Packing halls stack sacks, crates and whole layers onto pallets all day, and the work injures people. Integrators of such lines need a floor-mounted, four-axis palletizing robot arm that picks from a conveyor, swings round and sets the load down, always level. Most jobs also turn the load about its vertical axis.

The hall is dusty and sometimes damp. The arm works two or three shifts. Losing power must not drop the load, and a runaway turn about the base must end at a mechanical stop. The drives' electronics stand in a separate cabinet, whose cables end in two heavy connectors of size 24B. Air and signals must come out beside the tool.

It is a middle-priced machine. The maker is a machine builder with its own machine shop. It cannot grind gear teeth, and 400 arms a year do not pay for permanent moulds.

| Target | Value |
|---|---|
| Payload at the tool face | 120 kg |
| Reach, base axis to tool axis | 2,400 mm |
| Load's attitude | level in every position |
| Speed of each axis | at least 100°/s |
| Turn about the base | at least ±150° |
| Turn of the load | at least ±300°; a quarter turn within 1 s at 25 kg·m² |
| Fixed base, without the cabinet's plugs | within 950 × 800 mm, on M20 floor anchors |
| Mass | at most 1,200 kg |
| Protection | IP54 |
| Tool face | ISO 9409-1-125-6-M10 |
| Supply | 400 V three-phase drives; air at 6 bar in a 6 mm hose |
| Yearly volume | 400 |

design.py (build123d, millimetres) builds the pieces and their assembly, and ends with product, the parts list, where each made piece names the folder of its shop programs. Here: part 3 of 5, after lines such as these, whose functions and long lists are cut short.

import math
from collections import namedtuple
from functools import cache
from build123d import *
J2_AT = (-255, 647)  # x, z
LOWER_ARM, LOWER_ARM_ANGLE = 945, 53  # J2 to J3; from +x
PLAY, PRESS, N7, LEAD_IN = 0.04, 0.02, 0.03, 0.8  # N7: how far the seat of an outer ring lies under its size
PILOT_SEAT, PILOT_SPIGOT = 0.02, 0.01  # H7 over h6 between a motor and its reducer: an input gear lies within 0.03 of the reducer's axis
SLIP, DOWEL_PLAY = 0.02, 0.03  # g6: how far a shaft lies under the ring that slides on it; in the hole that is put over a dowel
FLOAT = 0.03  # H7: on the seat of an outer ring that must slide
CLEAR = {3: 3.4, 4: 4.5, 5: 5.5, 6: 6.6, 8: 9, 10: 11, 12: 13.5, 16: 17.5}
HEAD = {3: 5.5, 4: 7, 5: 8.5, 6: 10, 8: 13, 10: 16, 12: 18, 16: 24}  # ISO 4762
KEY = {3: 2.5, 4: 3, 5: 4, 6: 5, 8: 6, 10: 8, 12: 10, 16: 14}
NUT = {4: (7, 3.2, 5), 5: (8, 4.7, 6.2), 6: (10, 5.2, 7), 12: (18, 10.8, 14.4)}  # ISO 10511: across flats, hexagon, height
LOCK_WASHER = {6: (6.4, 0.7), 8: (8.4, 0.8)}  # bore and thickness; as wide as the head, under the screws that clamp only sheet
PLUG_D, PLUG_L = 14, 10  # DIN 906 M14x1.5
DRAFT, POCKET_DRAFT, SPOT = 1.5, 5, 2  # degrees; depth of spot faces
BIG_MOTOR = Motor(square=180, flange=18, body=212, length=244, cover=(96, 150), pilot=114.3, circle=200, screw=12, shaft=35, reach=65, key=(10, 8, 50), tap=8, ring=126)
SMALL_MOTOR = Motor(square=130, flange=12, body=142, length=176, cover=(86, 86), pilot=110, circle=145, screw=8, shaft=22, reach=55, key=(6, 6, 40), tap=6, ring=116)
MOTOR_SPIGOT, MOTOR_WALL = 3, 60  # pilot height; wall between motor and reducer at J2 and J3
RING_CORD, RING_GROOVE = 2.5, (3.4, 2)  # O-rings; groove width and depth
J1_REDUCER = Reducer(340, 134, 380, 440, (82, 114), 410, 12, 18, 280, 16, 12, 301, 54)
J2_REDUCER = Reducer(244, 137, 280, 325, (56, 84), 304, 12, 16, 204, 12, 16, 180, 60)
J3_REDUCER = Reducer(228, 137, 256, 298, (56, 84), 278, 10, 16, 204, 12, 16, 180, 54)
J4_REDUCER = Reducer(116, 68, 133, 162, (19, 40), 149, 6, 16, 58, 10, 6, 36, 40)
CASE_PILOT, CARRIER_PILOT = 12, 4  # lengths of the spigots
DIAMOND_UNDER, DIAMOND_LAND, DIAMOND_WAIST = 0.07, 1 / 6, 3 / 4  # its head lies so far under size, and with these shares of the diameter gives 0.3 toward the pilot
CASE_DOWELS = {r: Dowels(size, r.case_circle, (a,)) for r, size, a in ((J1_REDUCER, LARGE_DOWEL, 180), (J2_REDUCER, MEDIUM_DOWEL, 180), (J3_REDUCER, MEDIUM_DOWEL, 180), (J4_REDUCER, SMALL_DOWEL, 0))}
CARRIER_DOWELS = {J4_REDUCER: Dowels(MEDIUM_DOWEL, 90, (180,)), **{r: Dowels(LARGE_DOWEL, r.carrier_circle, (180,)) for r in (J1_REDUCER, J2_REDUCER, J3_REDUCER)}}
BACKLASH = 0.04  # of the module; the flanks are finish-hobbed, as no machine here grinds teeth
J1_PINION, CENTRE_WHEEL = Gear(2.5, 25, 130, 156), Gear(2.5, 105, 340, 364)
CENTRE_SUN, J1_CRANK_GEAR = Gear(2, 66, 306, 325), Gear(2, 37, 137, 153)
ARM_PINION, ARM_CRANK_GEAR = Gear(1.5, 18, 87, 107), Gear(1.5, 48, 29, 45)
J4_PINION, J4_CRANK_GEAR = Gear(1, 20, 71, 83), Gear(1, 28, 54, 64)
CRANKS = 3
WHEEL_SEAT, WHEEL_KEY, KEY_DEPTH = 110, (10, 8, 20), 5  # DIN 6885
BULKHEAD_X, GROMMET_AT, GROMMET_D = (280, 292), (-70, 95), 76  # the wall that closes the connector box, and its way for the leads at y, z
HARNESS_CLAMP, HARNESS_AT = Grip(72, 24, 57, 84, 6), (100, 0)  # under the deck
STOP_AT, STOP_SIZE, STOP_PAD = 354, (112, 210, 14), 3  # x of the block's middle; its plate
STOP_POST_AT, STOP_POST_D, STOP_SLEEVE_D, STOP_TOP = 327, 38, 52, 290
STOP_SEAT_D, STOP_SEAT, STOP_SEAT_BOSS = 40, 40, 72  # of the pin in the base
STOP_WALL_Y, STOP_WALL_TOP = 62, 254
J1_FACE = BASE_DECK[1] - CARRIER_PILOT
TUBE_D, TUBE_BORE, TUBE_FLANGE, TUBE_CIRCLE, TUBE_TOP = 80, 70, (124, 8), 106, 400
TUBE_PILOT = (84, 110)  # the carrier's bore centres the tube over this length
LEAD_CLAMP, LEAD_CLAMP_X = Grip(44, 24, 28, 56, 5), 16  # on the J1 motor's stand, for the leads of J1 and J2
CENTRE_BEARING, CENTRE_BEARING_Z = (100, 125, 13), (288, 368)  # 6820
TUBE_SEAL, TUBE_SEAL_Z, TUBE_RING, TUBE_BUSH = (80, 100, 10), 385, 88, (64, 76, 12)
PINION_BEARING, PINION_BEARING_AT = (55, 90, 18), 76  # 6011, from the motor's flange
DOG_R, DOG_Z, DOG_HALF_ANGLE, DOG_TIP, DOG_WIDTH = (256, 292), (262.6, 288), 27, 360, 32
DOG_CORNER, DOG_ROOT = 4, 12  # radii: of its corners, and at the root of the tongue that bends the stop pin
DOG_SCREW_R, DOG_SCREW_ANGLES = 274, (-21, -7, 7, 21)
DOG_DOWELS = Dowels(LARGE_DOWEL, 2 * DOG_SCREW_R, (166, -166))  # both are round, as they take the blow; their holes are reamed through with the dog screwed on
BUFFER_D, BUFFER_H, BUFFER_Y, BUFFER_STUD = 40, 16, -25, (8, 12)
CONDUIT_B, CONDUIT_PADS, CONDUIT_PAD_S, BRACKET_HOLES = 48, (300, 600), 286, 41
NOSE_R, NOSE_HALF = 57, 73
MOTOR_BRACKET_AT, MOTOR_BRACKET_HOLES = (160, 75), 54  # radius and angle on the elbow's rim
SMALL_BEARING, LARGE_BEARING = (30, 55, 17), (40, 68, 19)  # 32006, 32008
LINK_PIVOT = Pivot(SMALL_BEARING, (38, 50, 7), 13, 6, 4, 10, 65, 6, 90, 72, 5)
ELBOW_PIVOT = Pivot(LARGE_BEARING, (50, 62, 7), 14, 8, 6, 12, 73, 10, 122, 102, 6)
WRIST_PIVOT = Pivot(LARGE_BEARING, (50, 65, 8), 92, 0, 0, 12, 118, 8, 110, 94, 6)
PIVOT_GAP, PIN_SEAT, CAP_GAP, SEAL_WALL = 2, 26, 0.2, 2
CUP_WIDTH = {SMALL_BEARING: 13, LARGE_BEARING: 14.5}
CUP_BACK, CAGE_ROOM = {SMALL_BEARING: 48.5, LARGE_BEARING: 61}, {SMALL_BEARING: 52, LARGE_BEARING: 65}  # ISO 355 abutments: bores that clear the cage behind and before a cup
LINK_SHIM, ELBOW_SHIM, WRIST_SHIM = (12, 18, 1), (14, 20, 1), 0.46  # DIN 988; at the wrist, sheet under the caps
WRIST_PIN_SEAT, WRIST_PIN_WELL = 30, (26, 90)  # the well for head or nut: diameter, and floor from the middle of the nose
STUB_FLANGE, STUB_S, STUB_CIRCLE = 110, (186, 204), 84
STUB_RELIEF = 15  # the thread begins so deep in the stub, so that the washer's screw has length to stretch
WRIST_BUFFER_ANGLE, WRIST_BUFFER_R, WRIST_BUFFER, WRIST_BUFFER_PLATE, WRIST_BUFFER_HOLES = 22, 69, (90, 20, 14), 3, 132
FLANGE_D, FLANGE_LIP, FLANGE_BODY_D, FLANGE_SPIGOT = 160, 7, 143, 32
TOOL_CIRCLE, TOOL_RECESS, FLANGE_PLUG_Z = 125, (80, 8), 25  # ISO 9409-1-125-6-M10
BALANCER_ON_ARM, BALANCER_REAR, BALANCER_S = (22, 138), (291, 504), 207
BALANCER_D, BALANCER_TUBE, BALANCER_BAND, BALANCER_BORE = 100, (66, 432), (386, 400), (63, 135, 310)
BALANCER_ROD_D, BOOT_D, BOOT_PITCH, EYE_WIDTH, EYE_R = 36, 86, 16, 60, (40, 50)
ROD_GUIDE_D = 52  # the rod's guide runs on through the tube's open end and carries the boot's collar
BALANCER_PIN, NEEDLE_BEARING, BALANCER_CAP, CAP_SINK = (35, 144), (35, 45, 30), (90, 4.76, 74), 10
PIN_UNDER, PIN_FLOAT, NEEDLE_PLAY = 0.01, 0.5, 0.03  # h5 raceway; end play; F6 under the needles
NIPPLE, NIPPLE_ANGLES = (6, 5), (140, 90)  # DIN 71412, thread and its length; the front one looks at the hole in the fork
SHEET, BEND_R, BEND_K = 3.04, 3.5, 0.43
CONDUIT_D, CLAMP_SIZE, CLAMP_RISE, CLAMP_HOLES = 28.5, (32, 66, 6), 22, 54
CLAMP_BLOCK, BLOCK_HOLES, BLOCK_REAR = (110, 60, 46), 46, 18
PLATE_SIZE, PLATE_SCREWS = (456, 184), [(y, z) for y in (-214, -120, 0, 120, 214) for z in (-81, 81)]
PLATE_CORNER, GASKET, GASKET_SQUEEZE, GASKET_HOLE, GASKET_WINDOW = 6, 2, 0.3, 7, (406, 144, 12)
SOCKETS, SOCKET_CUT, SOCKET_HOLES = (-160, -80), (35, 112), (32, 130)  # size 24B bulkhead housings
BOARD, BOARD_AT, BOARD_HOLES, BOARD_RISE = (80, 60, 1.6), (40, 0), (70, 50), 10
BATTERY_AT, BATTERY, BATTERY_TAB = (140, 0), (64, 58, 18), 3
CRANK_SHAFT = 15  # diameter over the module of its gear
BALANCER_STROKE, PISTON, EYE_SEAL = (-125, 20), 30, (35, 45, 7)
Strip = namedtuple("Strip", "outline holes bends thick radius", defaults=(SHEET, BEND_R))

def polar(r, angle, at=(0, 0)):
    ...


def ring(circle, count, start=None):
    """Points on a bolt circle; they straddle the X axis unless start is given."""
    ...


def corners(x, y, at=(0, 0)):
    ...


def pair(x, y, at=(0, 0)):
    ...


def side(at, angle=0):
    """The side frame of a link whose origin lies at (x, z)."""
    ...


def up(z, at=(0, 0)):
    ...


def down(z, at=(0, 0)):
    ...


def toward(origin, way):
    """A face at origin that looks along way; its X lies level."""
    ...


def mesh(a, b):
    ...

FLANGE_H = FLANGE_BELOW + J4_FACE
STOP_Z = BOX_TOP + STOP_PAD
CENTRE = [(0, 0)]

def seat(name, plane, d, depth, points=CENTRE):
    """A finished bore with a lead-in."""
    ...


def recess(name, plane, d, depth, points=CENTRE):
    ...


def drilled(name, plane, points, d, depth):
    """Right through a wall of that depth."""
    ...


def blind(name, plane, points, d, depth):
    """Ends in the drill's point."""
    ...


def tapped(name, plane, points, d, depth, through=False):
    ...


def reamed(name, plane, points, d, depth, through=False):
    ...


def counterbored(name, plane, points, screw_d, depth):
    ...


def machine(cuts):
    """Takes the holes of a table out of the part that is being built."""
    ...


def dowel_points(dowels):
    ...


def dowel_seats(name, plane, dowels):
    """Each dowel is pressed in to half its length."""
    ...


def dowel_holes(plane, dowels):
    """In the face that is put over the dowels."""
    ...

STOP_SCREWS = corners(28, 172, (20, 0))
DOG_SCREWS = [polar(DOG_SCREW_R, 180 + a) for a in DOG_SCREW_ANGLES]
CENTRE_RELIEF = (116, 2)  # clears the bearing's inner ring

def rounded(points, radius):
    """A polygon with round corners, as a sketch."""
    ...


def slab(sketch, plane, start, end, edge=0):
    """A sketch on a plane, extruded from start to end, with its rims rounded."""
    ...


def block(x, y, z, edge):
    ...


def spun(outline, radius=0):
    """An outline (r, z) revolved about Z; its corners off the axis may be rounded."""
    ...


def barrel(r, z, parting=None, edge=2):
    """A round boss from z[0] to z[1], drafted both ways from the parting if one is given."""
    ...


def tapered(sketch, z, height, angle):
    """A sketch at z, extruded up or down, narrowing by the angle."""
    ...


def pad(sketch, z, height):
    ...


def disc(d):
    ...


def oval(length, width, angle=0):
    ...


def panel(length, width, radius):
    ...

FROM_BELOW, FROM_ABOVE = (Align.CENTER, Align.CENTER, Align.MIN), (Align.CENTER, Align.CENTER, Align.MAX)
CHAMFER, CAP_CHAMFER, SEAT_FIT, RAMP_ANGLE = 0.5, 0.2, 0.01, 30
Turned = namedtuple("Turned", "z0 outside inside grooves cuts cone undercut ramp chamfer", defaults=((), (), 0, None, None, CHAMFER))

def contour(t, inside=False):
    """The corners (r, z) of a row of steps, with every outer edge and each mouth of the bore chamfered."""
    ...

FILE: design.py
def turned(t):
    bore = contour(t, inside=True)
    if t.inside[0][0] and not t.inside[-1][0]:
        bore = bore[:-1] + [(0, t.inside[-1][1])]
    with BuildPart() as part:
        add(spun(contour(t) + bore[::-1]))
        for d, z0, z1 in t.grooves:
            add(spun([(d / 2, z0), (d, z0), (d, z1), (d / 2, z1)]), mode=Mode.SUBTRACT)
        if t.undercut:
            d, z0, z1 = t.undercut
            add(spun([(0, z0), (d / 2, z0), (d / 2, z1), (0, z1)]), mode=Mode.SUBTRACT)
        if t.cone:  # a 45 degree cone on the first shoulder lets the hob run out
            r, z = t.outside[0][0] / 2, t.outside[0][1]
            add(spun([(r - t.cone - 1, z + 1), (r + 1, z + 1), (r + 1, z - t.cone - 1)]), mode=Mode.SUBTRACT)
        machine(t.cuts)
    return part.part


def tube(d, bore, length):
    return Turned(0, [(d, length)], [(bore, length)])


def stack_end(p):
    """Where the second bearing of a pivot ends."""
    return p.shoulder + 2 * p.bearing[2] + p.spacer


def cap_form(p, z0, room_d, room_end):
    end = p.face + p.cap
    holes = [drilled("screw holes", down(p.face), ring(p.circle, 6), CLEAR[p.cap_screw], p.cap)]
    return Turned(z0, [(p.bearing[1] - N7 - PLAY, p.face), (p.cap_d, end)], [(room_d, room_end), (0, end)], cuts=holes, chamfer=CAP_CHAMFER)


def cups_end(p):
    """Where the cap's spigot stands guard behind the second cup."""
    return stack_end(p) - p.bearing[2] + CUP_WIDTH[p.bearing] + CAP_GAP


def tip_d(g):
    return g.module * (g.teeth + 2)


def keyway(m):
    """Width, reach from the axis, and end of the hub's keyway: DIN 6885."""
    return m.key[0], m.shaft / 2 + (3.3 if m.key[0] == 10 else 2.8), m.reach - 6


def run_out(m):
    """The undercut in which the keyway's slotting tool ends."""
    _, reach, end = keyway(m)
    return round(2 * reach + 1), end - 2, end + 3


WRIST_CUP_AT = WRIST_PIVOT.shoulder + LARGE_BEARING[2]
PIN_END, STUB_END, WRIST_PIN_END = stack_end(LINK_PIVOT) - LINK_SHIM[2], stack_end(ELBOW_PIVOT) - ELBOW_SHIM[2], WRIST_CUP_AT - 1
PIN_RELIEF = LINK_PIVOT.shoulder + SMALL_BEARING[2] + LINK_PIVOT.spacer / 2  # between the two cones
LINK_PIN = Turned(1 - PIN_SEAT, [(SMALL_BEARING[0] + PRESS, 0), (LINK_PIVOT.seal[0], LINK_PIVOT.shoulder), (SMALL_BEARING[0] + SEAT_FIT, PIN_RELIEF), (SMALL_BEARING[0] - SLIP, PIN_END)],
                  [(CLEAR[10], PIN_END)], [(SMALL_BEARING[0] - 1, PIN_RELIEF - 2, PIN_RELIEF + 2)], ramp=(LINK_PIVOT.seal[0], 1))
LINK_WASHER = tube(38, CLEAR[10], LINK_PIVOT.washer)
LINK_CUP_SPACER = tube(SMALL_BEARING[1] - 0.2, CUP_BACK[SMALL_BEARING], LINK_PIVOT.spacer)
LINK_CAP = cap_form(LINK_PIVOT, cups_end(LINK_PIVOT), CAGE_ROOM[SMALL_BEARING], LINK_PIVOT.face + 3)
ELBOW_STUB = Turned(STUB_S[0] - STUB_S[1], [(STUB_FLANGE - 0.1, 0), (ELBOW_PIVOT.seal[0], ELBOW_PIVOT.shoulder), (LARGE_BEARING[0] - SLIP, STUB_END)], [(0, STUB_END)], ramp=(ELBOW_PIVOT.seal[0], 1),
                    cuts=[*counterbored("flange screws", up(0), ring(STUB_CIRCLE, 6), 8, STUB_S[1] - STUB_S[0]), recess("screw relief", up(STUB_END), CLEAR[ELBOW_PIVOT.screw], STUB_RELIEF),
                          tapped("washer screw", up(STUB_END - STUB_RELIEF), CENTRE, ELBOW_PIVOT.screw, 27)])
ELBOW_WASHER = tube(48, CLEAR[12], ELBOW_PIVOT.washer)
ELBOW_CUP_SPACER = tube(LARGE_BEARING[1] - 0.2, CUP_BACK[LARGE_BEARING], ELBOW_PIVOT.spacer)
ELBOW_CAP = cap_form(ELBOW_PIVOT, cups_end(ELBOW_PIVOT), CAGE_ROOM[LARGE_BEARING], ELBOW_PIVOT.face + 6)
# One wrist pin slides into each end of the nose's bore, and a tie bolt draws the shoulders of both onto the nose
WRIST_PIN = Turned(NOSE_HALF - WRIST_PIN_SEAT, [(LARGE_BEARING[0] - SLIP, NOSE_HALF), (WRIST_PIVOT.seal[0], WRIST_PIVOT.shoulder), (LARGE_BEARING[0] + SEAT_FIT, WRIST_PIN_END)],
                   [(CLEAR[WRIST_PIVOT.screw], WRIST_PIN_WELL[1]), (WRIST_PIN_WELL[0], WRIST_PIN_END)], ramp=(WRIST_PIVOT.seal[0], 0))
WRIST_CAP = cap_form(WRIST_PIVOT, WRIST_CUP_AT - WRIST_SHIM, CUP_BACK[LARGE_BEARING], WRIST_CUP_AT + 4)
EYE_PIN = Turned(-BALANCER_PIN[1] / 2, [(BALANCER_PIN[0] - PIN_UNDER, BALANCER_PIN[1] / 2)], [(0, BALANCER_PIN[1] / 2)], cuts=[tapped("puller thread", up(BALANCER_PIN[1] / 2), CENTRE, 10, 16)])
CABLE_TUBE = Turned(J1_FACE - TUBE_FLANGE[1], [(TUBE_D - 2 + 4 * PRESS, J1_FACE), (TUBE_PILOT[0] - PLAY, J1_FACE + TUBE_PILOT[1]), (TUBE_D, TUBE_TOP)], [(TUBE_BORE, TUBE_TOP)], ramp=(TUBE_D, 1))
TUBE_COLLAR = Turned(0, [TUBE_FLANGE], [(TUBE_D - 2, TUBE_FLANGE[1])], cuts=[drilled("screw holes", up(TUBE_FLANGE[1]), ring(TUBE_CIRCLE, 4), CLEAR[5], TUBE_FLANGE[1])])
STOP_BOSS_TOP, STOP_BOSS_D = 19, 57  # over the block's sole
STOP_PIN = Turned(-STOP_SEAT, [(STOP_SEAT_D + 2 * PRESS, -1), (STOP_POST_D - 2 * PLAY, STOP_TOP - STOP_Z)], [(0, STOP_TOP - STOP_Z)])
ZERO_FLAT, ZERO_SEAT, ZERO_Z, ZERO_HOLES = 68.5, 22, 30, 22
ZERO_FACE = toward((-ZERO_FLAT, 0, ZERO_Z), (-1, 0, 0))
FLANGE_PLUG_FACE = toward((0, -FLANGE_BODY_D / 2, FLANGE_PLUG_Z), (0, -1, 0))
TOOL_FLANGE = Turned(0, [(FLANGE_D, FLANGE_LIP), (FLANGE_BODY_D + 3, FLANGE_LIP + 5), (FLANGE_BODY_D, FLANGE_H), (FLANGE_SPIGOT - PLAY, FLANGE_H + 4)], [TOOL_RECESS, (0, FLANGE_H + 4)], cuts=[
    tapped("tool screws", down(0), ring(TOOL_CIRCLE, 6, 0), 10, 15),
    reamed("tool dowel", down(0), [polar(TOOL_CIRCLE / 2, -90)], 10, 12),
    *counterbored("carrier screws", down(TOOL_RECESS[1]), ring(J4_REDUCER.carrier_circle, 6, 0), 10, FLANGE_H - TOOL_RECESS[1]),
    dowel_seats("carrier dowels", up(FLANGE_H), CARRIER_DOWELS[J4_REDUCER]),
    blind("grease way", up(FLANGE_H + 4), CENTRE, 6, FLANGE_H + 4 - FLANGE_PLUG_Z + 4),
    tapped("grease plug", FLANGE_PLUG_FACE, CENTRE, PLUG_D, 12),
    blind("grease way", FLANGE_PLUG_FACE, CENTRE, 6, FLANGE_BODY_D / 2 - 1),
    tapped("zero plate screws", ZERO_FACE, pair(ZERO_HOLES, 0), 4, 9),
])
PINION_SHOULDER = PINION_BEARING_AT + PINION_BEARING[2]
J1_GEAR = Turned(6, [(52, PINION_BEARING_AT), (PINION_BEARING[0] + PRESS, PINION_SHOULDER), (61, J1_PINION.z0), (tip_d(J1_PINION), J1_PINION.z1)],
                 [(BIG_MOTOR.shaft, BIG_MOTOR.reach), (CLEAR[8], BIG_MOTOR.reach + 20), (HEAD[8] + 2, J1_PINION.z1)], [(54, PINION_SHOULDER + 8, J1_PINION.z0)], undercut=run_out(BIG_MOTOR))
ARM_HUB, J4_HUB = (52, BIG_MOTOR.reach + 8), (36, SMALL_MOTOR.reach + 5)
ARM_GEAR = Turned(6, [ARM_HUB, (tip_d(ARM_PINION), ARM_PINION.z1)], [(BIG_MOTOR.shaft, BIG_MOTOR.reach), (CLEAR[8], ARM_PINION.z1)], [(22.5, ARM_HUB[1], ARM_PINION.z0)], cone=11, undercut=run_out(BIG_MOTOR))
J4_GEAR = Turned(5, [J4_HUB, (tip_d(J4_PINION), J4_PINION.z1)], [(SMALL_MOTOR.shaft, SMALL_MOTOR.reach), (CLEAR[6], J4_PINION.z1)], [(17, J4_HUB[1], J4_PINION.z0)], cone=7, undercut=run_out(SMALL_MOTOR))
CENTRE_TOP = CENTRE_BEARING_Z[1] + CENTRE_BEARING[2] - 0.5
CENTRE_GEAR = Turned(CENTRE_BEARING_Z[0] + 0.5, [(CENTRE_BEARING[0] + SEAT_FIT, CENTRE_BEARING_Z[0] + CENTRE_BEARING[2]), (106, CENTRE_SUN.z0), (tip_d(CENTRE_SUN), CENTRE_SUN.z1), (124, CENTRE_WHEEL.z0), (WHEEL_SEAT + 3 * PRESS, CENTRE_WHEEL.z1), (106, CENTRE_BEARING_Z[1]), (CENTRE_BEARING[0] + SEAT_FIT, CENTRE_TOP)],
                     [(TUBE_D + 4, CENTRE_TOP)])
WHEEL_BLANK = Turned(CENTRE_WHEEL.z0, [(tip_d(CENTRE_WHEEL), CENTRE_WHEEL.z1)], [(WHEEL_SEAT, CENTRE_WHEEL.z1)])
WHEEL_KEY_FACE = Plane((WHEEL_SEAT / 2 - KEY_DEPTH, 0, (CENTRE_WHEEL.z0 + CENTRE_WHEEL.z1) / 2), (0, 0, 1), (1, 0, 0))
WHEEL_KEYWAY = (WHEEL_KEY[0], WHEEL_SEAT / 2 + 3.3, CENTRE_WHEEL.z1)


def make_link_pin():
    return turned(LINK_PIN)


def make_link_cup_spacer():
    return turned(LINK_CUP_SPACER)


def make_link_washer():
    return turned(LINK_WASHER)


def make_link_cap():
    return turned(LINK_CAP)


def make_elbow_stub():
    return turned(ELBOW_STUB)


def make_elbow_cup_spacer():
    return turned(ELBOW_CUP_SPACER)


def make_elbow_washer():
    return turned(ELBOW_WASHER)


def make_elbow_cap():
    return turned(ELBOW_CAP)


def make_wrist_pin():
    return turned(WRIST_PIN)


def make_wrist_cap():
    return turned(WRIST_CAP)


def make_balancer_pin():
    return turned(EYE_PIN)


def make_cable_tube():
    return turned(CABLE_TUBE)


def make_tube_flange():
    return turned(TUBE_COLLAR)


def make_stop_pin():
    return turned(STOP_PIN)


def make_tool_flange():
    with BuildPart() as flange:
        add(turned(TOOL_FLANGE))
        with Locations((-ZERO_FLAT - 10, 0, ZERO_SEAT)):
            Box(20, 60, 20, align=FROM_BELOW, mode=Mode.SUBTRACT)  # seat of the zero plate
    return flange.part


# ================================================================ gears
def gear_outline(g):
    """Involute teeth of 20 degrees, one of them on +X."""
    pitch = g.module * g.teeth / 2
    base, root, tip = pitch * math.cos(math.radians(20)), pitch - 1.25 * g.module, pitch + g.module

    def half(r):  # half the tooth's angle at the radius r
        involute = lambda a: math.tan(a) - a
        return math.degrees((math.pi / 2 - BACKLASH) / g.teeth + involute(math.radians(20)) - involute(math.acos(min(base / r, 1))))

    foot = root + 0.3 * g.module
    radii = (foot, (max(foot, base) + tip) / 2, tip) if foot > base else (base, (base + tip) / 2, tip)
    flare = math.degrees(0.22 * g.module / root)
    edges = []
    for k in range(g.teeth):
        at = lambda r, a: Vector(polar(r, 360 * k / g.teeth + a))
        for way in (-1, 1):
            edges.append(Edge.make_three_point_arc(*(at(r, way * half(r)) for r in radii)))
            edges.append(Edge.make_line(at(root, way * (half(foot) + flare)), at(foot, way * half(foot))))
            if foot < base:
                edges.append(Edge.make_line(at(foot, way * half(foot)), at(base, way * half(base))))
        edges.append(Edge.make_line(at(tip, -half(tip)), at(tip, half(tip))))
        edges.append(Edge.make_line(at(root, half(foot) + flare), at(root, 360 / g.teeth - half(foot) - flare)))
    return Face(Wire(edges))


def geared(blank, g, hub_keyway=None):
    with BuildPart() as gear:
        add(turned(blank))
        with BuildSketch(up(g.z0)):
            Circle(tip_d(g) / 2 + 1)
            add(gear_outline(g), mode=Mode.SUBTRACT)
        extrude(amount=g.z1 - g.z0, dir=(0, 0, 1), mode=Mode.SUBTRACT)
        if hub_keyway:
            width, reach, end = hub_keyway
            Box(reach, width, end, align=(Align.MIN, Align.CENTER, Align.MIN), mode=Mode.SUBTRACT)
    return gear.part


def make_j1_pinion():
    return geared(J1_GEAR, J1_PINION, keyway(BIG_MOTOR))


def make_arm_input_gear():
    return geared(ARM_GEAR, ARM_PINION, keyway(BIG_MOTOR))


def make_j4_input_gear():
    return geared(J4_GEAR, J4_PINION, keyway(SMALL_MOTOR))


def make_centre_gear():
    with BuildPart() as gear:
        add(geared(CENTRE_GEAR, CENTRE_SUN))
        with BuildSketch(WHEEL_KEY_FACE):
            SlotOverall(WHEEL_KEY[2], WHEEL_KEY[0])
        extrude(amount=WHEEL_KEY[1], mode=Mode.SUBTRACT)
    return gear.part


def make_centre_wheel():
    return geared(WHEEL_BLANK, CENTRE_WHEEL, WHEEL_KEYWAY)


# ================================================================ J1 stop
STOP_POST = (STOP_POST_AT - STOP_AT, 0)
POINTER_AT = (32, 0)
POINTER_SCREWS = pair(16, 0, POINTER_AT)
STOP_CUTS = [
    drilled("screws", down(0), STOP_SCREWS, CLEAR[12], STOP_SIZE[2]),
    recess("spot faces", up(STOP_SIZE[2]), 20, SPOT, STOP_SCREWS),
    seat("stop pin", up(STOP_BOSS_TOP, STOP_POST), STOP_POST_D, STOP_BOSS_TOP),
    tapped("pointer screws", down(0), POINTER_SCREWS, 6, STOP_SIZE[2], through=True),
]


@cache
def stop_block_casting():
    length, width, thick = STOP_SIZE
    high = STOP_WALL_TOP - STOP_Z
    with BuildPart() as part:
        add(tapered(panel(length, width, 8), 0, thick, DRAFT))
        with Locations(STOP_POST):
            add(tapered(disc(STOP_BOSS_D), 1, STOP_BOSS_TOP - 1, DRAFT))
        for k in (1, -1):
            with Locations((19, k * STOP_WALL_Y)):
                add(tapered(panel(70, 13, 3), 1, high - 1, 2))
            for x in (-12, 50):
                with BuildPart():
                    for z, reach, wall in ((thick - 1, width / 2 - 2, 9.6), (high - 0.5, STOP_WALL_Y + 16, 7.4)):
                        with BuildSketch(up(z, (x, k * (STOP_WALL_Y + reach) / 2))):
                            RectangleRounded(wall, reach - STOP_WALL_Y, 2)
                    loft()
    return part.part


def make_stop_block():
    with BuildPart() as part:
        add(stop_block_casting())
        machine(STOP_CUTS)
    return part.part


def dog_outline():
    with BuildSketch() as sketch:
        Circle(DOG_R[1])
        Circle(DOG_R[0], mode=Mode.SUBTRACT)
        Polygon((0, 0), polar(400, 180 - DOG_HALF_ANGLE), polar(400, 180 + DOG_HALF_ANGLE), align=None, mode=Mode.INTERSECT)
        with Locations((-(DOG_TIP + DOG_SCREW_R) / 2, 0)):
            Rectangle(DOG_TIP - DOG_SCREW_R, DOG_WIDTH)
        fillet(sketch.vertices().filter_by_position(Axis.Y, -DOG_WIDTH, DOG_WIDTH).group_by(Axis.X)[-1], DOG_ROOT)
        fillet(sketch.vertices().group_by(Axis.X)[0] + sketch.vertices().sort_by(Axis.X)[-4:], DOG_CORNER)  # the tip and both ends
    return sketch.sketch


def make_stop_dog():
    with BuildPart() as dog:
        extrude(dog_outline(), amount=DOG_Z[1] - DOG_Z[0], dir=(0, 0, 1))
        with Locations(*DOG_SCREWS):
            Hole(CLEAR[10] / 2)
        with Locations(*dowel_points(DOG_DOWELS)):
            Hole(DOG_DOWELS.size[0] / 2)
    return dog.part


# ================================================================ sheet pieces
def comb(x0, x1, width, step=18):
    """One edge of a tongue with notches for cable ties."""
    way, points = math.copysign(1, x1 - x0), [(x0, width / 2)]
    for k in range(1, int(abs(x1 - x0) / step + 0.5)):
        x = x0 + way * k * step
        points += [(x - way * 2.5, width / 2), (x - way * 2.5, width / 2 - 4), (x + way * 2.5, width / 2 - 4), (x + way * 2.5, width / 2)]
    return points + [(x1, width / 2)]


def both_edges(edge):
    return edge + [(x, -y) for x, y in edge[::-1]]


def holes(d, points):
    return [(d, p) for p in points]


def clamp_holes(x):
    return holes(CLEAR[5], pair(0, CLAMP_HOLES, (x, 0)))


ARM_CLAMP_X, CRANK_CLAMP_X, MOTOR_CLAMP_X, CHEEK_CLAMP_X, CENTRE_CLAMP_X = 62, 68, 230, 173, 128
FIXING = holes(CLEAR[8], pair(0, BRACKET_HOLES))
ARM_BRACKET = Strip(both_edges(comb(-72, -16, 44) + [(-12, 34), (110, 34)]), FIXING + clamp_holes(ARM_CLAMP_X), [(24, 18)])
CRANK_BRACKET = Strip(both_edges([(-16, 30), (44, 30), (50, 34), (88, 34)] + comb(92, 128, 36)), holes(CLEAR[8], pair(0, 32)) + clamp_holes(CRANK_CLAMP_X), [(32, -55)])
FOREARM_BRACKET = Strip(both_edges([(-14, 34), (124, 34)]), FIXING + clamp_holes(76), [(106, -90)])  # its round lip keeps the elbow's loop off the forearm's back
MOTOR_BRACKET = Strip(both_edges([(-13, 40), (44, 40), (80, 36), (MOTOR_CLAMP_X + 20, 36)]), holes(CLEAR[8], pair(0, MOTOR_BRACKET_HOLES)) + clamp_holes(MOTOR_CLAMP_X), [(30, 90)], 4.76, 5.5)
CHEEK_BRACKET = Strip(both_edges([(-13, 33), (188, 33)]), FIXING + holes(CLEAR[5], pair(0, BLOCK_HOLES, (CHEEK_CLAMP_X, 0)) + corners(26, 30, (77, 0))), [(46, 70), (108, -70)])
CENTRE_BRACKET = Strip(both_edges([(-14, 34), (168, 34)]), holes(CLEAR[6], pair(0, BRACKET_HOLES)) + holes(CLEAR[5], pair(CLAMP_HOLES, 0, (CENTRE_CLAMP_X, 0))), [(20, 90), (76, -90)])
POINTER = Strip([(-16, -12), (126, -12), (146, -1), (146, 1), (126, 12), (-16, 12)], holes(CLEAR[6], pair(16, 0)), [(22, 90), (95, -90)])
TOOL_TONGUE = comb(-26, -112, 20, 34)
TOOL_FITTINGS, TOOL_SOCKET = [(84, -66), (132, -66)], (108, -28)
TOOL_BRACKET = Strip([(-26, 32), (20, 32), (20, -8), (160, -8), (160, -86), *[(x, -76 - y) for x, y in TOOL_TONGUE], *[(x, y - 76) for x, y in TOOL_TONGUE[::-1]]],
                     holes(CLEAR[6], pair(0, 30)) + holes(16.2, [TOOL_SOCKET]) + holes(14.2, TOOL_FITTINGS), [(36, 90)])
ZERO_PLATE = Strip(corners(36, 14), holes(CLEAR[4], pair(ZERO_HOLES, 0)), [])
AIR_INLET, EARTH_STUD = (-30, -45), (-25, 20)
BATTERY_SCREWS = pair(0, BATTERY[1] + 14, BATTERY_AT)
SOCKET_SCREWS = [p for y in SOCKETS for p in corners(*SOCKET_HOLES, (y, 0))]
BOARD_SCREWS = corners(*BOARD_HOLES, BOARD_AT)
STANDOFF_HOLE = 4.2
CONNECTOR_PLATE = Strip(corners(*PLATE_SIZE), holes(CLEAR[6], [*PLATE_SCREWS, EARTH_STUD]) + holes(STANDOFF_HOLE, BOARD_SCREWS) + holes(14.2, [AIR_INLET]) + holes(CLEAR[4], SOCKET_SCREWS + BATTERY_SCREWS), [])


def allowance(strip, angle):
    return math.radians(abs(angle)) * (strip.radius + BEND_K * strip.thick)


def bend_axis(strip, x, angle):
    return Axis((x - allowance(strip, angle) / 2, 0, strip.thick + strip.radius if angle > 0 else -strip.radius), (0, -1 if angle > 0 else 1, 0))


def flanges(strip):
    """Where each flat part of the blank comes to lie."""
    places = [Location()]
    for x, angle in strip.bends:
        pivot = bend_axis(strip, x, angle).position
        places.append(places[-1] * Location(pivot) * Location((0, 0, 0), (0, -angle, 0)) * Location(-pivot - Vector(allowance(strip, angle), 0, 0)))
    return places


def blank(strip):
    with BuildSketch() as sketch:
        add(rounded(strip.outline, 0))
        for d, at in strip.holes:
            with Locations(at):
                Circle(d / 2, mode=Mode.SUBTRACT)
    return sketch.sketch


def folded(strip):
    flat = slab(blank(strip), Plane.XY, 0, strip.thick)
    limits = [-400, *(x + k * allowance(strip, angle) / 2 for x, angle in strip.bends for k in (-1, 1)), 400]
    with BuildPart() as part:
        for k, place in enumerate(flanges(strip)):
            start, end = limits[2 * k : 2 * k + 2]
            leg = (flat & Solid.make_box(end - start, 400, 10, Plane((start, -200, -2)))).solids()[0]
            add(leg.moved(place))
            if k < len(strip.bends):
                add(Solid.revolve(leg.faces().sort_by(Axis.X)[-1], abs(strip.bends[k][1]), bend_axis(strip, *strip.bends[k])).moved(place))
    return part.part


def make_arm_bracket():
    return folded(ARM_BRACKET)


def make_crank_bracket():
    return folded(CRANK_BRACKET)


def make_forearm_bracket():
    return folded(FOREARM_BRACKET)


def make_motor_bracket():
    return folded(MOTOR_BRACKET)


def make_cheek_bracket():
    return folded(CHEEK_BRACKET)


def make_centre_bracket():
    return folded(CENTRE_BRACKET)


def make_zero_pointer():
    return folded(POINTER)


def make_tool_bracket():
    return folded(TOOL_BRACKET)


ZERO_TICK = (0.2, 12, 0.3)


def make_zero_plate():
    with BuildPart() as plate:
        add(folded(ZERO_PLATE))
        with Locations((0, 0, SHEET)):
            Box(*ZERO_TICK, align=FROM_ABOVE, mode=Mode.SUBTRACT)
    return plate.part


def balancer_cap_outline():
    with BuildSketch() as sketch:
        Circle(BALANCER_CAP[0] / 2)
        with Locations(*ring(BALANCER_CAP[2], 6)):
            Circle(CLEAR[5] / 2, mode=Mode.SUBTRACT)
    return sketch.sketch


def make_balancer_cap():
    return slab(balancer_cap_outline(), Plane.XY, 0, BALANCER_CAP[1])


def wrist_shim_outline():
    with BuildSketch() as sketch:
        Circle(WRIST_PIVOT.cap_d / 2)
        Circle(LARGE_BEARING[1] / 2 + 0.5, mode=Mode.SUBTRACT)
        with Locations(*ring(WRIST_PIVOT.circle, 6)):
            Circle(CLEAR[WRIST_PIVOT.cap_screw] / 2, mode=Mode.SUBTRACT)
    return sketch.sketch


def make_wrist_shim():
    return slab(wrist_shim_outline(), Plane.XY, 0, WRIST_SHIM)


def connector_plate_outline():
    with BuildSketch() as sketch:
        add(blank(CONNECTOR_PLATE))
        fillet([v for v in sketch.vertices() if abs(v.X) > PLATE_SIZE[0] / 2 - 1], PLATE_CORNER)
        with Locations(*[(y, 0) for y in SOCKETS]):
            RectangleRounded(*SOCKET_CUT, 2, mode=Mode.SUBTRACT)
    return sketch.sketch


def make_connector_plate():
    return slab(connector_plate_outline(), Plane.XY, 0, SHEET)


def gasket_outline():
    with BuildSketch() as sketch:
        RectangleRounded(*PLATE_SIZE, PLATE_CORNER)
        RectangleRounded(*GASKET_WINDOW, mode=Mode.SUBTRACT)
        with Locations(*PLATE_SCREWS):
            Circle(GASKET_HOLE / 2, mode=Mode.SUBTRACT)
    return sketch.sketch


def make_plate_gasket():
    return slab(gasket_outline(), Plane.XY, 0, GASKET)


def make_battery_board():
    with BuildPart() as board:
        with BuildSketch():
            RectangleRounded(*BOARD[:2], 2)
            with Locations(*corners(*BOARD_HOLES)):
                Circle(1.6, mode=Mode.SUBTRACT)
        extrude(amount=BOARD[2])
    return board.part


# ================================================================ bought parts, to their catalogue sizes
def sleeve(d, bore, z0, z1):
    return spun([(bore / 2, z0), (d / 2, z0), (d / 2, z1), (bore / 2, z1)])


def hex_socket(across, z, depth):
    with BuildPart() as part:
        with BuildSketch(up(z)):
            RegularPolygon(across / 2, 6, major_radius=False)
        extrude(amount=-depth)
    return part.part


@cache
def make_screw(d, length):
    """ISO 4762."""
    r, head, edge = d / 2, HEAD[d] / 2, d / 10
    with BuildPart() as screw:
        add(spun([(0, -length), (r - 0.5, -length), (r, 0.5 - length), (r, 0), (head, 0), (head, d - edge), (head - edge, d), (0, d)]))
        add(hex_socket(KEY[d], d, 0.55 * d), mode=Mode.SUBTRACT)
    return screw.part


@cache
def make_nut(d):
    """ISO 10511."""
    across, hexagon, height = NUT[d]
    with BuildPart() as nut:
        with BuildSketch():
            RegularPolygon(across / 2, 6, major_radius=False)
        extrude(amount=hexagon)
        add(barrel(0.47 * across, (1, height), edge=0.5))
        add(sleeve(d, 0, 0, height), mode=Mode.SUBTRACT)
    return nut.part


@cache
def make_shim(size):
    return sleeve(size[1] - 0.1, size[0] + 0.1, 0, size[2])


@cache
def make_grease_plug():
    with BuildPart() as plug:
        add(sleeve(PLUG_D, 0, -PLUG_L, 0))
        add(hex_socket(7, 0, 5), mode=Mode.SUBTRACT)
    return plug.part


@cache
def make_dowel(size):
    d, length = size
    return turned(Turned(0, [(d + SEAT_FIT, length)], [(0, length)]))


@cache
def make_diamond_pin(size):
    """A round shank, and a head that bears on two lands at +-Y and is free along X."""
    d, length = size
    land, waist = DIAMOND_LAND * d / 2, DIAMOND_WAIST * d / 2
    with BuildPart() as pin:
        add(turned(Turned(0, [(d + SEAT_FIT, length / 2), (d - DIAMOND_UNDER, length)], [(0, length)])))
        with BuildSketch(up(length / 2)):
            Circle(d)
            Polygon((waist, 0), (land, d / 2), (-land, d / 2), (-waist, 0), (-land, -d / 2), (land, -d / 2), align=None, mode=Mode.SUBTRACT)
        extrude(amount=length / 2, dir=(0, 0, 1), mode=Mode.SUBTRACT)
    return pin.part


@cache
def make_lock_washer(d):
    """Ribbed on both faces; as it sits, pressed flat."""
    bore, thick = LOCK_WASHER[d]
    return sleeve(HEAD[d], bore, 0, thick)


@cache
def make_grease_nipple():
    d, length = NIPPLE
    with BuildPart() as nipple:
        add(spun([(0.8, -length), (d / 2, -length), (d / 2, 3), (2.2, 5.5), (3.25, 7.5), (3.25, 8.5), (2, 10.5), (0.8, 10.5)]))
        with BuildSketch():
            RegularPolygon(3.5, 6, major_radius=False)
            Circle(0.8, mode=Mode.SUBTRACT)
        extrude(amount=3)
    return nipple.part


@cache
def make_o_ring(bore):
    with BuildPart() as seal:
        Torus((bore + RING_CORD) / 2, RING_CORD / 2)
    return seal.part


def ring_groove(bore, z, way):
    """The groove of an O-ring in a face at z; way is the side that the metal lies on."""
    return sleeve(bore + 2 * RING_GROOVE[0], bore - 0.2, *sorted((z, z + way * RING_GROOVE[1])))


@cache
def make_lip_seal(size):
    """DIN 3760 A; the air side lies on z = 0."""
    r, h, w = size[0] / 2, (size[1] - size[0]) / 2, size[2]
    casing = [(0.93, 0), (1, 0.1), (1, 0.9), (0.93, 1), (0.76, 1), (0.72, 0.95), (0.72, 0.28)]
    lip = [(0.3, 0.28), (0.25, 0.42), (0.3, 0.56), (0.3, 0.76), (0.36, 0.8), (0.36, 0.88), (0.3, 0.95), (0.23, 0.95), (0, 0.72), (0.205, 0.28), (0.22, 0)]
    return spun([(r + a * h, b * w) for a, b in casing] + [(r + a * w, b * w) for a, b in lip])


TAPERS = {SMALL_BEARING: (21.6, 16, 5.9, 19), LARGE_BEARING: (28.2, 13.9, 6.6, 22)}  # least radius of the cup, its angle, roller diameter, rollers


@cache
def make_bearing_cup(size):
    """Outer ring of a taper roller bearing, its back on z = 0."""
    width, (r, angle) = CUP_WIDTH[size], TAPERS[size][:2]
    return spun([(r + 0.04, 0), (size[1] / 2 - 1, 0), (size[1] / 2, 1), (size[1] / 2, width), (r + 0.04 + width * math.tan(math.radians(angle)), width)])


@cache
def make_bearing_cone(size):
    """Inner ring with its rollers and their cage, its back on z = width."""
    (bore, _, width), (r, angle, roller, count) = size, TAPERS[size]
    slope, low, high = math.tan(math.radians(angle)), 0.13 * width, 0.85 * width
    track = lambda z: r + z * slope - (roller - 0.4) / math.cos(math.radians(angle))
    with BuildPart() as cone:
        add(spun([(bore / 2, 0), (track(0) + 1.6, 0), (track(0) + 1.6, low - 1), (track(low), low - 1), (track(high), high + 1), (track(high) + 2.4, high + 1), (track(high) + 2.4, width), (bore / 2 + 1, width), (bore / 2, width - 1)]))
        with PolarLocations(r + width / 2 * slope - roller / 2 / math.cos(math.radians(angle)), count), Locations((0, 0, width / 2)):
            Cylinder(roller / 2, 0.62 * width, rotation=(0, angle, 0))
        add(spun([(track(z) + share * roller, z) for z, share in ((1, 0.6), (1, 0.72), (high, 0.72), (high, 0.6))]))
    return cone.part


@cache
def make_ball_ring(size, inner):
    """One ring of a deep groove ball bearing; the balls go with the inner one."""
    bore, d, width = size
    pitch, ball, gap = (bore + d) / 4, 0.136 * (d - bore), 0.184 * (d - bore)
    with BuildPart() as part:
        add(sleeve(2 * pitch - gap, bore, 0, width) if inner else sleeve(d, 2 * pitch + gap, 0, width))
        with Locations((0, 0, width / 2)):
            Torus(pitch, ball + 0.03 * (not inner), mode=Mode.ADD if inner else Mode.SUBTRACT)
    return part.part


@cache
def make_needle_bearing():
    bore, d, width = NEEDLE_BEARING
    return sleeve(d, bore + NEEDLE_PLAY, -width / 2, width / 2)


def motor_rooms(m):
    """Diameter, from and to of stator, brake, encoder and the two bearings."""
    return (0.85 * m.square, -0.66 * m.body, -m.flange - 10), (0.68 * m.square, 8 - m.body, -0.66 * m.body - 22), (58, 8 - m.length, -m.body - 4), (2 * m.shaft, -m.flange - 8, 6 - m.flange), (2 * m.shaft, -0.66 * m.body - 18, -0.66 * m.body - 4)


SOCKET_STUB = 14
POWER_PLUG, SIGNAL_PLUG = (28, 36), (18, 26)  # thread and body diameters


def motor_sockets(m):
    """Where the power and the encoder plug sit, on the motor's +X side."""
    return [(Plane((x, 0, z), (0, 0, 1), (1, 0, 0)).location, size) for x, z, size in ((m.square / 2, 28 - m.body, POWER_PLUG), (m.cover[1] / 2, -(m.body + m.length) / 2, SIGNAL_PLUG))]


@cache
def make_motor_frame(m):
    notch = m.circle / 2 / math.sqrt(2) - HEAD[m.screw] / 2 - 3
    with BuildPart() as frame:
        with BuildSketch() as flange:
            Rectangle(m.square, m.square)
            chamfer(flange.vertices(), 7)
            with Locations(*ring(m.circle, 4)):
                Circle(CLEAR[m.screw] / 2, mode=Mode.SUBTRACT)
        extrude(amount=-m.flange)
        with BuildSketch() as section:
            Rectangle(m.square, 2 * notch)
            Rectangle(2 * notch, m.square)
            chamfer([v for v in section.vertices() if max(abs(v.X), abs(v.Y)) > notch + 1], 9)
        extrude(amount=-m.body)
        chamfer(frame.edges().group_by(Axis.Z)[0], 3)
        add(block((-m.cover[1] / 2, m.cover[1] / 2), (-m.cover[0] / 2, m.cover[0] / 2), (-m.length, 9 - m.body), 3))
        add(sleeve(m.pilot - PILOT_SPIGOT, 0, -1, MOTOR_SPIGOT))
        for place, (thread, _) in motor_sockets(m):
            with Locations(place):
                add(sleeve(thread, 0, -1, SOCKET_STUB))
                add(sleeve(thread - 5, 0, 3, SOCKET_STUB), mode=Mode.SUBTRACT)
                with Locations((thread / 2 - 3, 0, 0)):
                    Box(3, 2, SOCKET_STUB - 1, align=FROM_BELOW)  # key
        add(ring_groove(m.ring, 0, -1), mode=Mode.SUBTRACT)
        for d, z0, z1 in motor_rooms(m):
            add(sleeve(d, 0, z0, z1), mode=Mode.SUBTRACT)
        add(sleeve(m.shaft + 1, 0, -m.body - 5, MOTOR_SPIGOT), mode=Mode.SUBTRACT)
    return frame.part

@cache
def make_motor_stator(m):
    d, z0, z1 = motor_rooms(m)[0]
    return spun([(0.3 * d, z0 + 14), (0.33 * d, z0 + 14), (0.33 * d, z0 + 2), (0.46 * d, z0 + 2), (0.46 * d, z0 + 14), (d / 2, z0 + 14), (d / 2, z1 - 14), (0.46 * d, z1 - 14), (0.46 * d, z1 - 2), (0.33 * d, z1 - 2), (0.33 * d, z1 - 14), (0.3 * d, z1 - 14)])


@cache
def make_motor_brake(m):
    d, z0, z1 = motor_rooms(m)[1]
    with BuildPart() as brake:
        add(sleeve(d, m.shaft + 2, z0, z1))
        add(sleeve(0.8 * d + 2, 0, z1 - 10.2, z1 - 4.8), mode=Mode.SUBTRACT)
    return brake.part


@cache
def make_motor_encoder(m):
    d, z0, z1 = motor_rooms(m)[2]
    return sleeve(d, 10.1, z0, z1)


@cache
def make_motor_bearing(m):
    return sleeve(2 * m.shaft, m.shaft + PLAY, 0, 14)


def key_place(m):
    return Location((m.shaft / 2 - 0.6 * m.key[1], 0, m.reach - 4 - m.key[2] / 2), (0, 90, 0))


@cache
def make_key(size):
    """DIN 6885 A: width, height, length."""
    return slab(oval(size[2], size[0]), Plane.XY, 0, size[1])


@cache
def make_motor_rotor(m):
    (d, z0, z1), (brake, _, b1), _, front, rear = motor_rooms(m)
    r, magnet = m.shaft / 2 - 0.005, 0.3 * d - 0.8
    with BuildPart() as rotor:
        add(spun([(0, m.reach), (r - 0.6, m.reach), (r, m.reach - 0.6), (r, z1 - 0.1), (r + 4, z1 - 0.1), (r + 4, z1 - 14), (magnet, z1 - 14), (magnet, z0 + 14), (r + 4, z0 + 14), (r + 4, z0 + 0.1), (r, z0 + 0.1),
                  (r, b1 - 5), (0.4 * brake, b1 - 5), (0.4 * brake, b1 - 10), (r, b1 - 10), (r, -m.body - 2), (5, -m.body - 2), (5, 12 - m.length), (0, 12 - m.length)]))
        add(make_key(m.key).moved(key_place(m)), mode=Mode.SUBTRACT)
        add(sleeve(m.tap, 0, m.reach - 24, m.reach), mode=Mode.SUBTRACT)
    return rotor.part


def plug_exit(size):
    """Where the cable leaves an angled plug, along its +X."""
    return Vector(1.5 * size[1], 0, SOCKET_STUB + 4 + size[1] / 2)


@cache
def make_motor_plug(size):
    thread, d = size
    end = plug_exit(size)
    with BuildPart() as plug:
        add(barrel(d / 2, (2, SOCKET_STUB + 4), edge=1))
        add(barrel(d / 2 - 2, (SOCKET_STUB, end.Z + d / 2 - 1), edge=4))
        with Locations(Plane((0, 0, end.Z), z_dir=(1, 0, 0))):
            add(barrel(d / 2 - 3, (0, end.X), edge=2))
        add(sleeve(thread, 0, 0, SOCKET_STUB), mode=Mode.SUBTRACT)
    return plug.part


CRANK_GEARS = {J1_REDUCER: (CENTRE_SUN, J1_CRANK_GEAR), J2_REDUCER: (ARM_PINION, ARM_CRANK_GEAR), J3_REDUCER: (ARM_PINION, ARM_CRANK_GEAR), J4_REDUCER: (J4_PINION, J4_CRANK_GEAR)}


def crank_points(r):
    return ring(2 * mesh(*CRANK_GEARS[r]), CRANKS, 30 if r is J4_REDUCER else 0)


def main_bearings(r):
    """Ball radius, and the heights of the two rows."""
    return (r.pilot - r.carrier) / 6, (0.27 * r.length, 0.73 * r.length)


def carrier_holes(r):
    return ring(r.carrier_circle, r.carrier_count, 0 if r is J4_REDUCER else None)


def crankshaft(r):
    """Diameter, from and to of a crankshaft, which points away from the input, and from and to of its eccentrics."""
    g = CRANK_GEARS[r][1]
    return CRANK_SHAFT * g.module, *((g.z1, 0.8 * r.length) if g is ARM_CRANK_GEAR else (0.2 * r.length, g.z0)), 0.4 * r.length, 0.6 * r.length


def disc_bore(r):
    return 2 * mesh(*CRANK_GEARS[r]) + crankshaft(r)[0] + 8


@cache
def make_reducer_case(r):
    (f0, f1), (ball, rows), body = r.flange_z, main_bearings(r), r.pilot / 2 - 6
    bore = r.carrier / 2 + 0.03
    with BuildPart() as case:
        add(spun([(bore, 10 if r.length > 100 else 2), (r.pilot / 2, 10 if r.length > 100 else 2), (r.pilot / 2, f0), (r.flange / 2 - 1, f0), (r.flange / 2, f0 + 1), (r.flange / 2, f1), ((r.pilot - PILOT_SPIGOT) / 2, f1),
                  ((r.pilot - PILOT_SPIGOT) / 2, f1 + CASE_PILOT), (body, f1 + CASE_PILOT), (body, r.length - 3), (bore, r.length - 3)]))
        add(sleeve(r.carrier + 2, disc_bore(r), *crankshaft(r)[3:]))
        add(ring_groove(r.pilot, f1, -1), mode=Mode.SUBTRACT)
        with Locations(*[(0, 0, z) for z in rows]):
            Torus(r.carrier / 2, ball, mode=Mode.SUBTRACT)
        machine([drilled("case screws", up(f1), ring(r.case_circle, r.case_count), CLEAR[r.case_screw], f1 - f0), dowel_holes(up(f1), CASE_DOWELS[r])])
        if r is J4_REDUCER:
            add(block((-r.flange / 2, -r.pilot / 2 + 2), (-8, 8), (2, f0 + 2), 1))  # zero mark
            with Locations(Plane((-r.flange / 2, 0, f0 / 2 + 1), (0, -1, 0), (-1, 0, 0))):
                Box(*ZERO_TICK, align=FROM_ABOVE, mode=Mode.SUBTRACT)
    return case.part


@cache
def make_main_bearing(r):
    with BuildPart() as row:
        Torus(r.carrier / 2, main_bearings(r)[0])
    return row.part


@cache
def make_reducer_carrier(r):
    (pinion, g), (ball, rows) = CRANK_GEARS[r], main_bearings(r)
    room, (d, z0, z1, e0, e1) = 2 * mesh(pinion, g) + tip_d(g) + 3, crankshaft(r)
    with BuildPart() as carrier:
        add(turned(Turned(0, [(r.carrier - PILOT_SPIGOT, r.length)], [(0, r.length)])))
        with Locations(*[(0, 0, z) for z in rows]):
            Torus(r.carrier / 2, ball + 0.03, mode=Mode.SUBTRACT)
        add(ring_groove(r.carrier_ring, 0, 1), mode=Mode.SUBTRACT)
        machine([drilled("carrier screws", down(0), carrier_holes(r), r.carrier_screw, 2 * r.carrier_screw + 3), dowel_holes(down(0), CARRIER_DOWELS[r])])
        if r is J1_REDUCER:
            add(sleeve(TUBE_PILOT[0], 0, 0, r.length), mode=Mode.SUBTRACT)
            add(sleeve(CENTRE_BEARING[1] + FLOAT, 0, CENTRE_BEARING_Z[0] - J1_FACE, r.length), mode=Mode.SUBTRACT)
            add(sleeve(CENTRE_RELIEF[0], 0, CENTRE_BEARING_Z[0] - J1_FACE - CENTRE_RELIEF[1], r.length), mode=Mode.SUBTRACT)
            add(ring_groove(TUBE_RING, 0, 1), mode=Mode.SUBTRACT)
            machine([drilled("tube screws", down(0), ring(TUBE_CIRCLE, 4), 5, 12)])
        elif r is J4_REDUCER:
            add(sleeve(room, 0, g.z0 - 2, r.length), mode=Mode.SUBTRACT)
            add(sleeve(24, 0, 36, r.length), mode=Mode.SUBTRACT)
            add(sleeve(8, 0, 0, r.length), mode=Mode.SUBTRACT)
            add(sleeve(FLANGE_SPIGOT, 0, 0, 6), mode=Mode.SUBTRACT)
        else:
            add(sleeve(room, 0, 0, g.z1 + 3), mode=Mode.SUBTRACT)
            add(sleeve(34, 0, 0, r.length), mode=Mode.SUBTRACT)
            add(sleeve(140, 0, r.length - 14, r.length), mode=Mode.SUBTRACT)
        with Locations(*crank_points(r)):
            add(sleeve(d + PLAY, 0, z0 - 0.5, z1 + 0.5), mode=Mode.SUBTRACT)
            add(sleeve(d + 7, 0, e0 - 0.1, e1 + 0.1), mode=Mode.SUBTRACT)
        add(sleeve(r.carrier + 2, disc_bore(r) - 4, e0 - 0.4, e1 + 0.4), mode=Mode.SUBTRACT)
    return carrier.part


@cache
def make_reducer_crank(r):
    g, (d, z0, z1, e0, e1) = CRANK_GEARS[r][1], crankshaft(r)
    with BuildPart() as crank:
        add(slab(gear_outline(g), Plane.XY, g.z0, g.z1))
        add(sleeve(d, 0, z0, z1))
        add(sleeve(d + 6, 0, e0, e1))
    return crank.part


BALANCER_FRONT = (side(J2_AT, LOWER_ARM_ANGLE) * Location(BALANCER_ON_ARM)).position
BALANCER_LENGTH = math.dist((BALANCER_FRONT.X, BALANCER_FRONT.Z), BALANCER_REAR)
BALANCER_ANGLE = math.degrees(math.atan2(BALANCER_REAR[1] - BALANCER_FRONT.Z, BALANCER_REAR[0] - BALANCER_FRONT.X))
ALONG_X = Plane.YZ.location
BOOT_ENDS = (BALANCER_TUBE[1] + 4, BALANCER_LENGTH - EYE_R[1] - 6)
GUIDE_END = BOOT_ENDS[0] + 6


NIPPLE_FACES = [Plane((*polar(r - 1, angle), 0), z_dir=(*polar(1, angle), 0)) for r, angle in zip(EYE_R, NIPPLE_ANGLES)]


def eye_room(k):
    """What is bored out of an eye: seats for bearing and seals, K6, with a shoulder between, and the grease way."""
    _, d, width = NEEDLE_BEARING
    r, half = (d - SEAT_FIT) / 2, EYE_WIDTH / 2
    with BuildPart() as room:
        add(spun([(0, -half), (r, -half), (r, EYE_SEAL[2] + 1 - half), (r - 2, EYE_SEAL[2] + 1 - half), (r - 2, -width / 2), (r, -width / 2), (r, half), (0, half)]))
        with Locations(NIPPLE_FACES[k]):
            add(spun([(0, 3), (6, 3), (6, 0), (NIPPLE[0] / 2, 0), (NIPPLE[0] / 2, -NIPPLE[1] - 2), (1.5, -NIPPLE[1] - 2), (1.5, 9 - EYE_R[k]), (0, 9 - EYE_R[k])]))
    return room.part


def make_balancer_cylinder():
    r, (x0, x1), (b0, b1), (bore, g0, g1) = BALANCER_D / 2, BALANCER_TUBE, BALANCER_BAND, BALANCER_BORE
    with BuildPart() as cylinder:
        add(barrel(EYE_R[0], (-EYE_WIDTH / 2, EYE_WIDTH / 2), edge=3))
        with Locations(ALONG_X):
            add(spun([(0, 26), (24, 26), (28, x0 - 16), (r - 3, x0), (r - 3, b0), (r + 1, b0), (r + 1, b1), (r - 1, b1), (r - 1, x1), (BOOT_D / 2 + 2, x1), (BOOT_D / 2 + 2, g1 + 14),
                      (ROD_GUIDE_D / 2, g1 + 14), (ROD_GUIDE_D / 2, GUIDE_END), (0, GUIDE_END)], 0.8))
            add(sleeve(bore, 0, g0, g1), mode=Mode.SUBTRACT)
            add(sleeve(bore - 8, 0, x0 + 10, g0), mode=Mode.SUBTRACT)
            add(sleeve(BALANCER_ROD_D + 0.06, 0, g1, GUIDE_END), mode=Mode.SUBTRACT)
        add(eye_room(0), mode=Mode.SUBTRACT)
    return cylinder.part


def make_balancer_rod():
    back = BALANCER_BORE[2] - BALANCER_STROKE[1]
    with BuildPart() as rod:
        with Locations(ALONG_X):
            add(sleeve(BALANCER_BORE[0] - 0.06, 0, back - PISTON, back))
            add(sleeve(BALANCER_ROD_D, 0, back, BALANCER_LENGTH - 26))
        with Locations((BALANCER_LENGTH, 0)):
            add(barrel(EYE_R[1], (-EYE_WIDTH / 2, EYE_WIDTH / 2), edge=3))
            add(eye_room(1), mode=Mode.SUBTRACT)
    return rod.part


def make_balancer_boot():
    (x0, x1), r = BOOT_ENDS, BOOT_D / 2
    folds = 2 * int((x1 - x0) / BOOT_PITCH)
    wave = [(r - 7 * (k % 2 == 0), x0 + (x1 - x0) * k / folds) for k in range(folds + 1)]
    with BuildPart() as boot:
        with Locations(ALONG_X):
            add(spun(wave + [(BALANCER_ROD_D / 2, x1), (BALANCER_ROD_D / 2, x1 - 4), (r - 10, x1 - 4), (r - 10, x0 + 4), (ROD_GUIDE_D / 2, x0 + 4), (ROD_GUIDE_D / 2, x0)]))
    return boot.part


@cache
def make_buffer():
    """Polyurethane, bonded to a thin plate with a stud: no steel stands in the face that is struck."""
    r, (stud, length) = BUFFER_D / 2, BUFFER_STUD
    return spun([(0, -length), (stud / 2, -length), (stud / 2, 0), (r, 0), (r, BUFFER_H - 2), (r - 2, BUFFER_H), (3, BUFFER_H), (3, BUFFER_H - 3), (0, BUFFER_H - 3)])


def make_wrist_buffer():
    """A polyurethane strip, bonded to a plate whose screws lie beside the heel."""
    length, width, high = WRIST_BUFFER
    with BuildPart() as buffer:
        add(slab(panel(WRIST_BUFFER_HOLES + 14, width, 3), Plane.XY, 0, WRIST_BUFFER_PLATE))
        add(pad(panel(length, width - 1, 3), WRIST_BUFFER_PLATE, high - WRIST_BUFFER_PLATE))
        with Locations(*pair(WRIST_BUFFER_HOLES, 0)):
            Cylinder(CLEAR[6] / 2, 2 * WRIST_BUFFER_PLATE, mode=Mode.SUBTRACT)
    return buffer.part


def make_stop_sleeve():
    """As it sits, stretched onto its pin."""
    return sleeve(STOP_SLEEVE_D, STOP_PIN.outside[1][0] - 2 * PRESS, STOP_BOSS_TOP, STOP_TOP - STOP_Z)


@cache
def make_wear_ring():
    """On the conduit, which runs along Z."""
    r = CONDUIT_D / 2
    return spun([(r, -5), (r + 2, -5), (r + 3.5, -3), (r + 3.5, 3), (r + 2, 5), (r, 5)])


@cache
def make_conduit_clamp():
    """The conduit runs along X."""
    length, width, foot = CLAMP_SIZE
    r = CONDUIT_D / 2 + 0.3
    with BuildPart() as clamp:
        add(slab(panel(length, width, 4), Plane.XY, 0, foot))
        with Locations(Plane((0, 0, CLAMP_RISE), z_dir=(1, 0, 0))):
            add(spun([(0, -length / 2), (r + 4.2, -length / 2), (r + 4.2, -9), (r + 3, -9), (r + 3, -3), (r + 4.2, -3), (r + 4.2, 3), (r + 3, 3), (r + 3, 9), (r + 4.2, 9), (r + 4.2, length / 2), (0, length / 2)]))
            Cylinder(r, length, mode=Mode.SUBTRACT)
        with Locations(*pair(0, CLAMP_HOLES)):
            Cylinder(CLEAR[5] / 2, 2 * foot, mode=Mode.SUBTRACT)
    return clamp.part


# The leads: diameter, and place in the cable tube. The first two power and signal leads, of J1 and J2, have a place in the lead clamp too.
Lead = namedtuple("Lead", "d x y")
POWER_LEADS = [Lead(11, 14, 20), Lead(11, -18, 14), Lead(11, -16, -6), Lead(9, 20, -4)]
SIGNAL_LEADS = [Lead(6, 0, 24), Lead(6, -3, 10), Lead(6, -4, -20), Lead(6, 6, -8)]
TOOL_LEAD, AIR_HOSE, EARTH_LEAD = Lead(5, 12, -20), Lead(6, 8, 3), Lead(5, -17, -22)
TUBE_LEADS = [*POWER_LEADS, *SIGNAL_LEADS, TOOL_LEAD, AIR_HOSE]
TURRET_LEADS = {POWER_LEADS[0]: (-10, 0), POWER_LEADS[1]: (10, 0), SIGNAL_LEADS[0]: (0, -12), SIGNAL_LEADS[1]: (0, 12)}


def grip(g, bores):
    """A hinged clamp whose rubber insert has a bore (d, y, z) for each lead; they run along X."""
    foot = CLAMP_SIZE[2]
    with BuildPart() as clamp:
        add(slab(panel(g.length, g.holes + 16, 4), Plane.XY, 0, foot))
        Box(g.length - 4, g.d / 2, g.rise, align=FROM_BELOW)
        with Locations(Plane.YZ * Pos(0, g.rise)):
            Cylinder(g.d / 2, g.length)
            for d, y, z in bores:
                with Locations((y, z)):
                    Cylinder(d / 2, g.length, mode=Mode.SUBTRACT)
        with Locations(*pair(0, g.holes)):
            Cylinder(CLEAR[g.screw] / 2, 2 * foot, mode=Mode.SUBTRACT)
    return clamp.part


def make_harness_clamp():
    return grip(HARNESS_CLAMP, [(d, -y, -x) for d, x, y in TUBE_LEADS])


def make_lead_clamp():
    return grip(LEAD_CLAMP, [(lead.d, y, z) for lead, (y, z) in TURRET_LEADS.items()])


GROMMET_Z = (BULKHEAD_X[0] - BULKHEAD_X[1] - 3, 4)


def make_harness_grommet():
    """Split, with a hole for each lead; its collar lies on z = 0."""
    r, (z0, z1) = GROMMET_D / 2 + 0.75, GROMMET_Z
    with BuildPart() as grommet:
        add(spun([(0, z0), (r - 2, z0), (r, z0 + 3), (r, 0), (r + 6, 0), (r + 6, z1), (0, z1)]))
        for d, x, y in [*TUBE_LEADS, EARTH_LEAD]:
            with Locations((y, x)):
                Cylinder(d / 2, 2 * (z1 - z0), mode=Mode.SUBTRACT)
    return grommet.part


@cache
def make_tube_bush():
    """Guards the leads from the tube's edge; two barbs hold it."""
    (bore, collar, length), r = TUBE_BUSH, TUBE_BORE / 2
    barbs = [p for z in (-length, -length / 2) for p in ((r - 0.5, z), (r + PRESS, z + 3), (r + PRESS, z + 4), (r - 0.5, z + 4))]
    return spun([(bore / 2, -length), *barbs, (r - 0.5, 0), (collar / 2, 0), (collar / 2, 3), (bore / 2 + 2, 3), (bore / 2, 1)])


TERMINAL_PALM, TERMINAL_END = 1.7, (18, 0, 2.75)


@cache
def make_ring_terminal():
    """For 6 mm2 and M6; the lead leaves along +X."""
    end, _, r = TERMINAL_END
    with BuildPart() as lug:
        with BuildSketch():
            Circle(5)
            Polygon((0, -5), (5, -5), (12, -2), (12, 2), (5, 5), (0, 5), align=None)
            Circle(3.2, mode=Mode.SUBTRACT)
        extrude(amount=TERMINAL_PALM)
        with Locations(Plane((0, 0, r + 0.05), z_dir=(1, 0, 0))):
            add(sleeve(2 * r, 3.8, end - 8, end))
    return lug.part


def make_clamp_block():
    length, width, high = CLAMP_BLOCK
    with BuildPart() as clamp:
        add(block((-BLOCK_REAR, length - BLOCK_REAR), (-width / 2, width / 2), (-high, 0), 1.5))
        with Locations((length / 2 - BLOCK_REAR, 0, -high / 2)):
            Cylinder(CONDUIT_D / 2 + 0.3, length, rotation=(0, 90, 0), mode=Mode.SUBTRACT)
        machine([drilled("screws", up(0), pair(0, BLOCK_HOLES), 5, 12)])
    return clamp.part


SOCKET_FOOT, SOCKET_HIGH = 5, 29
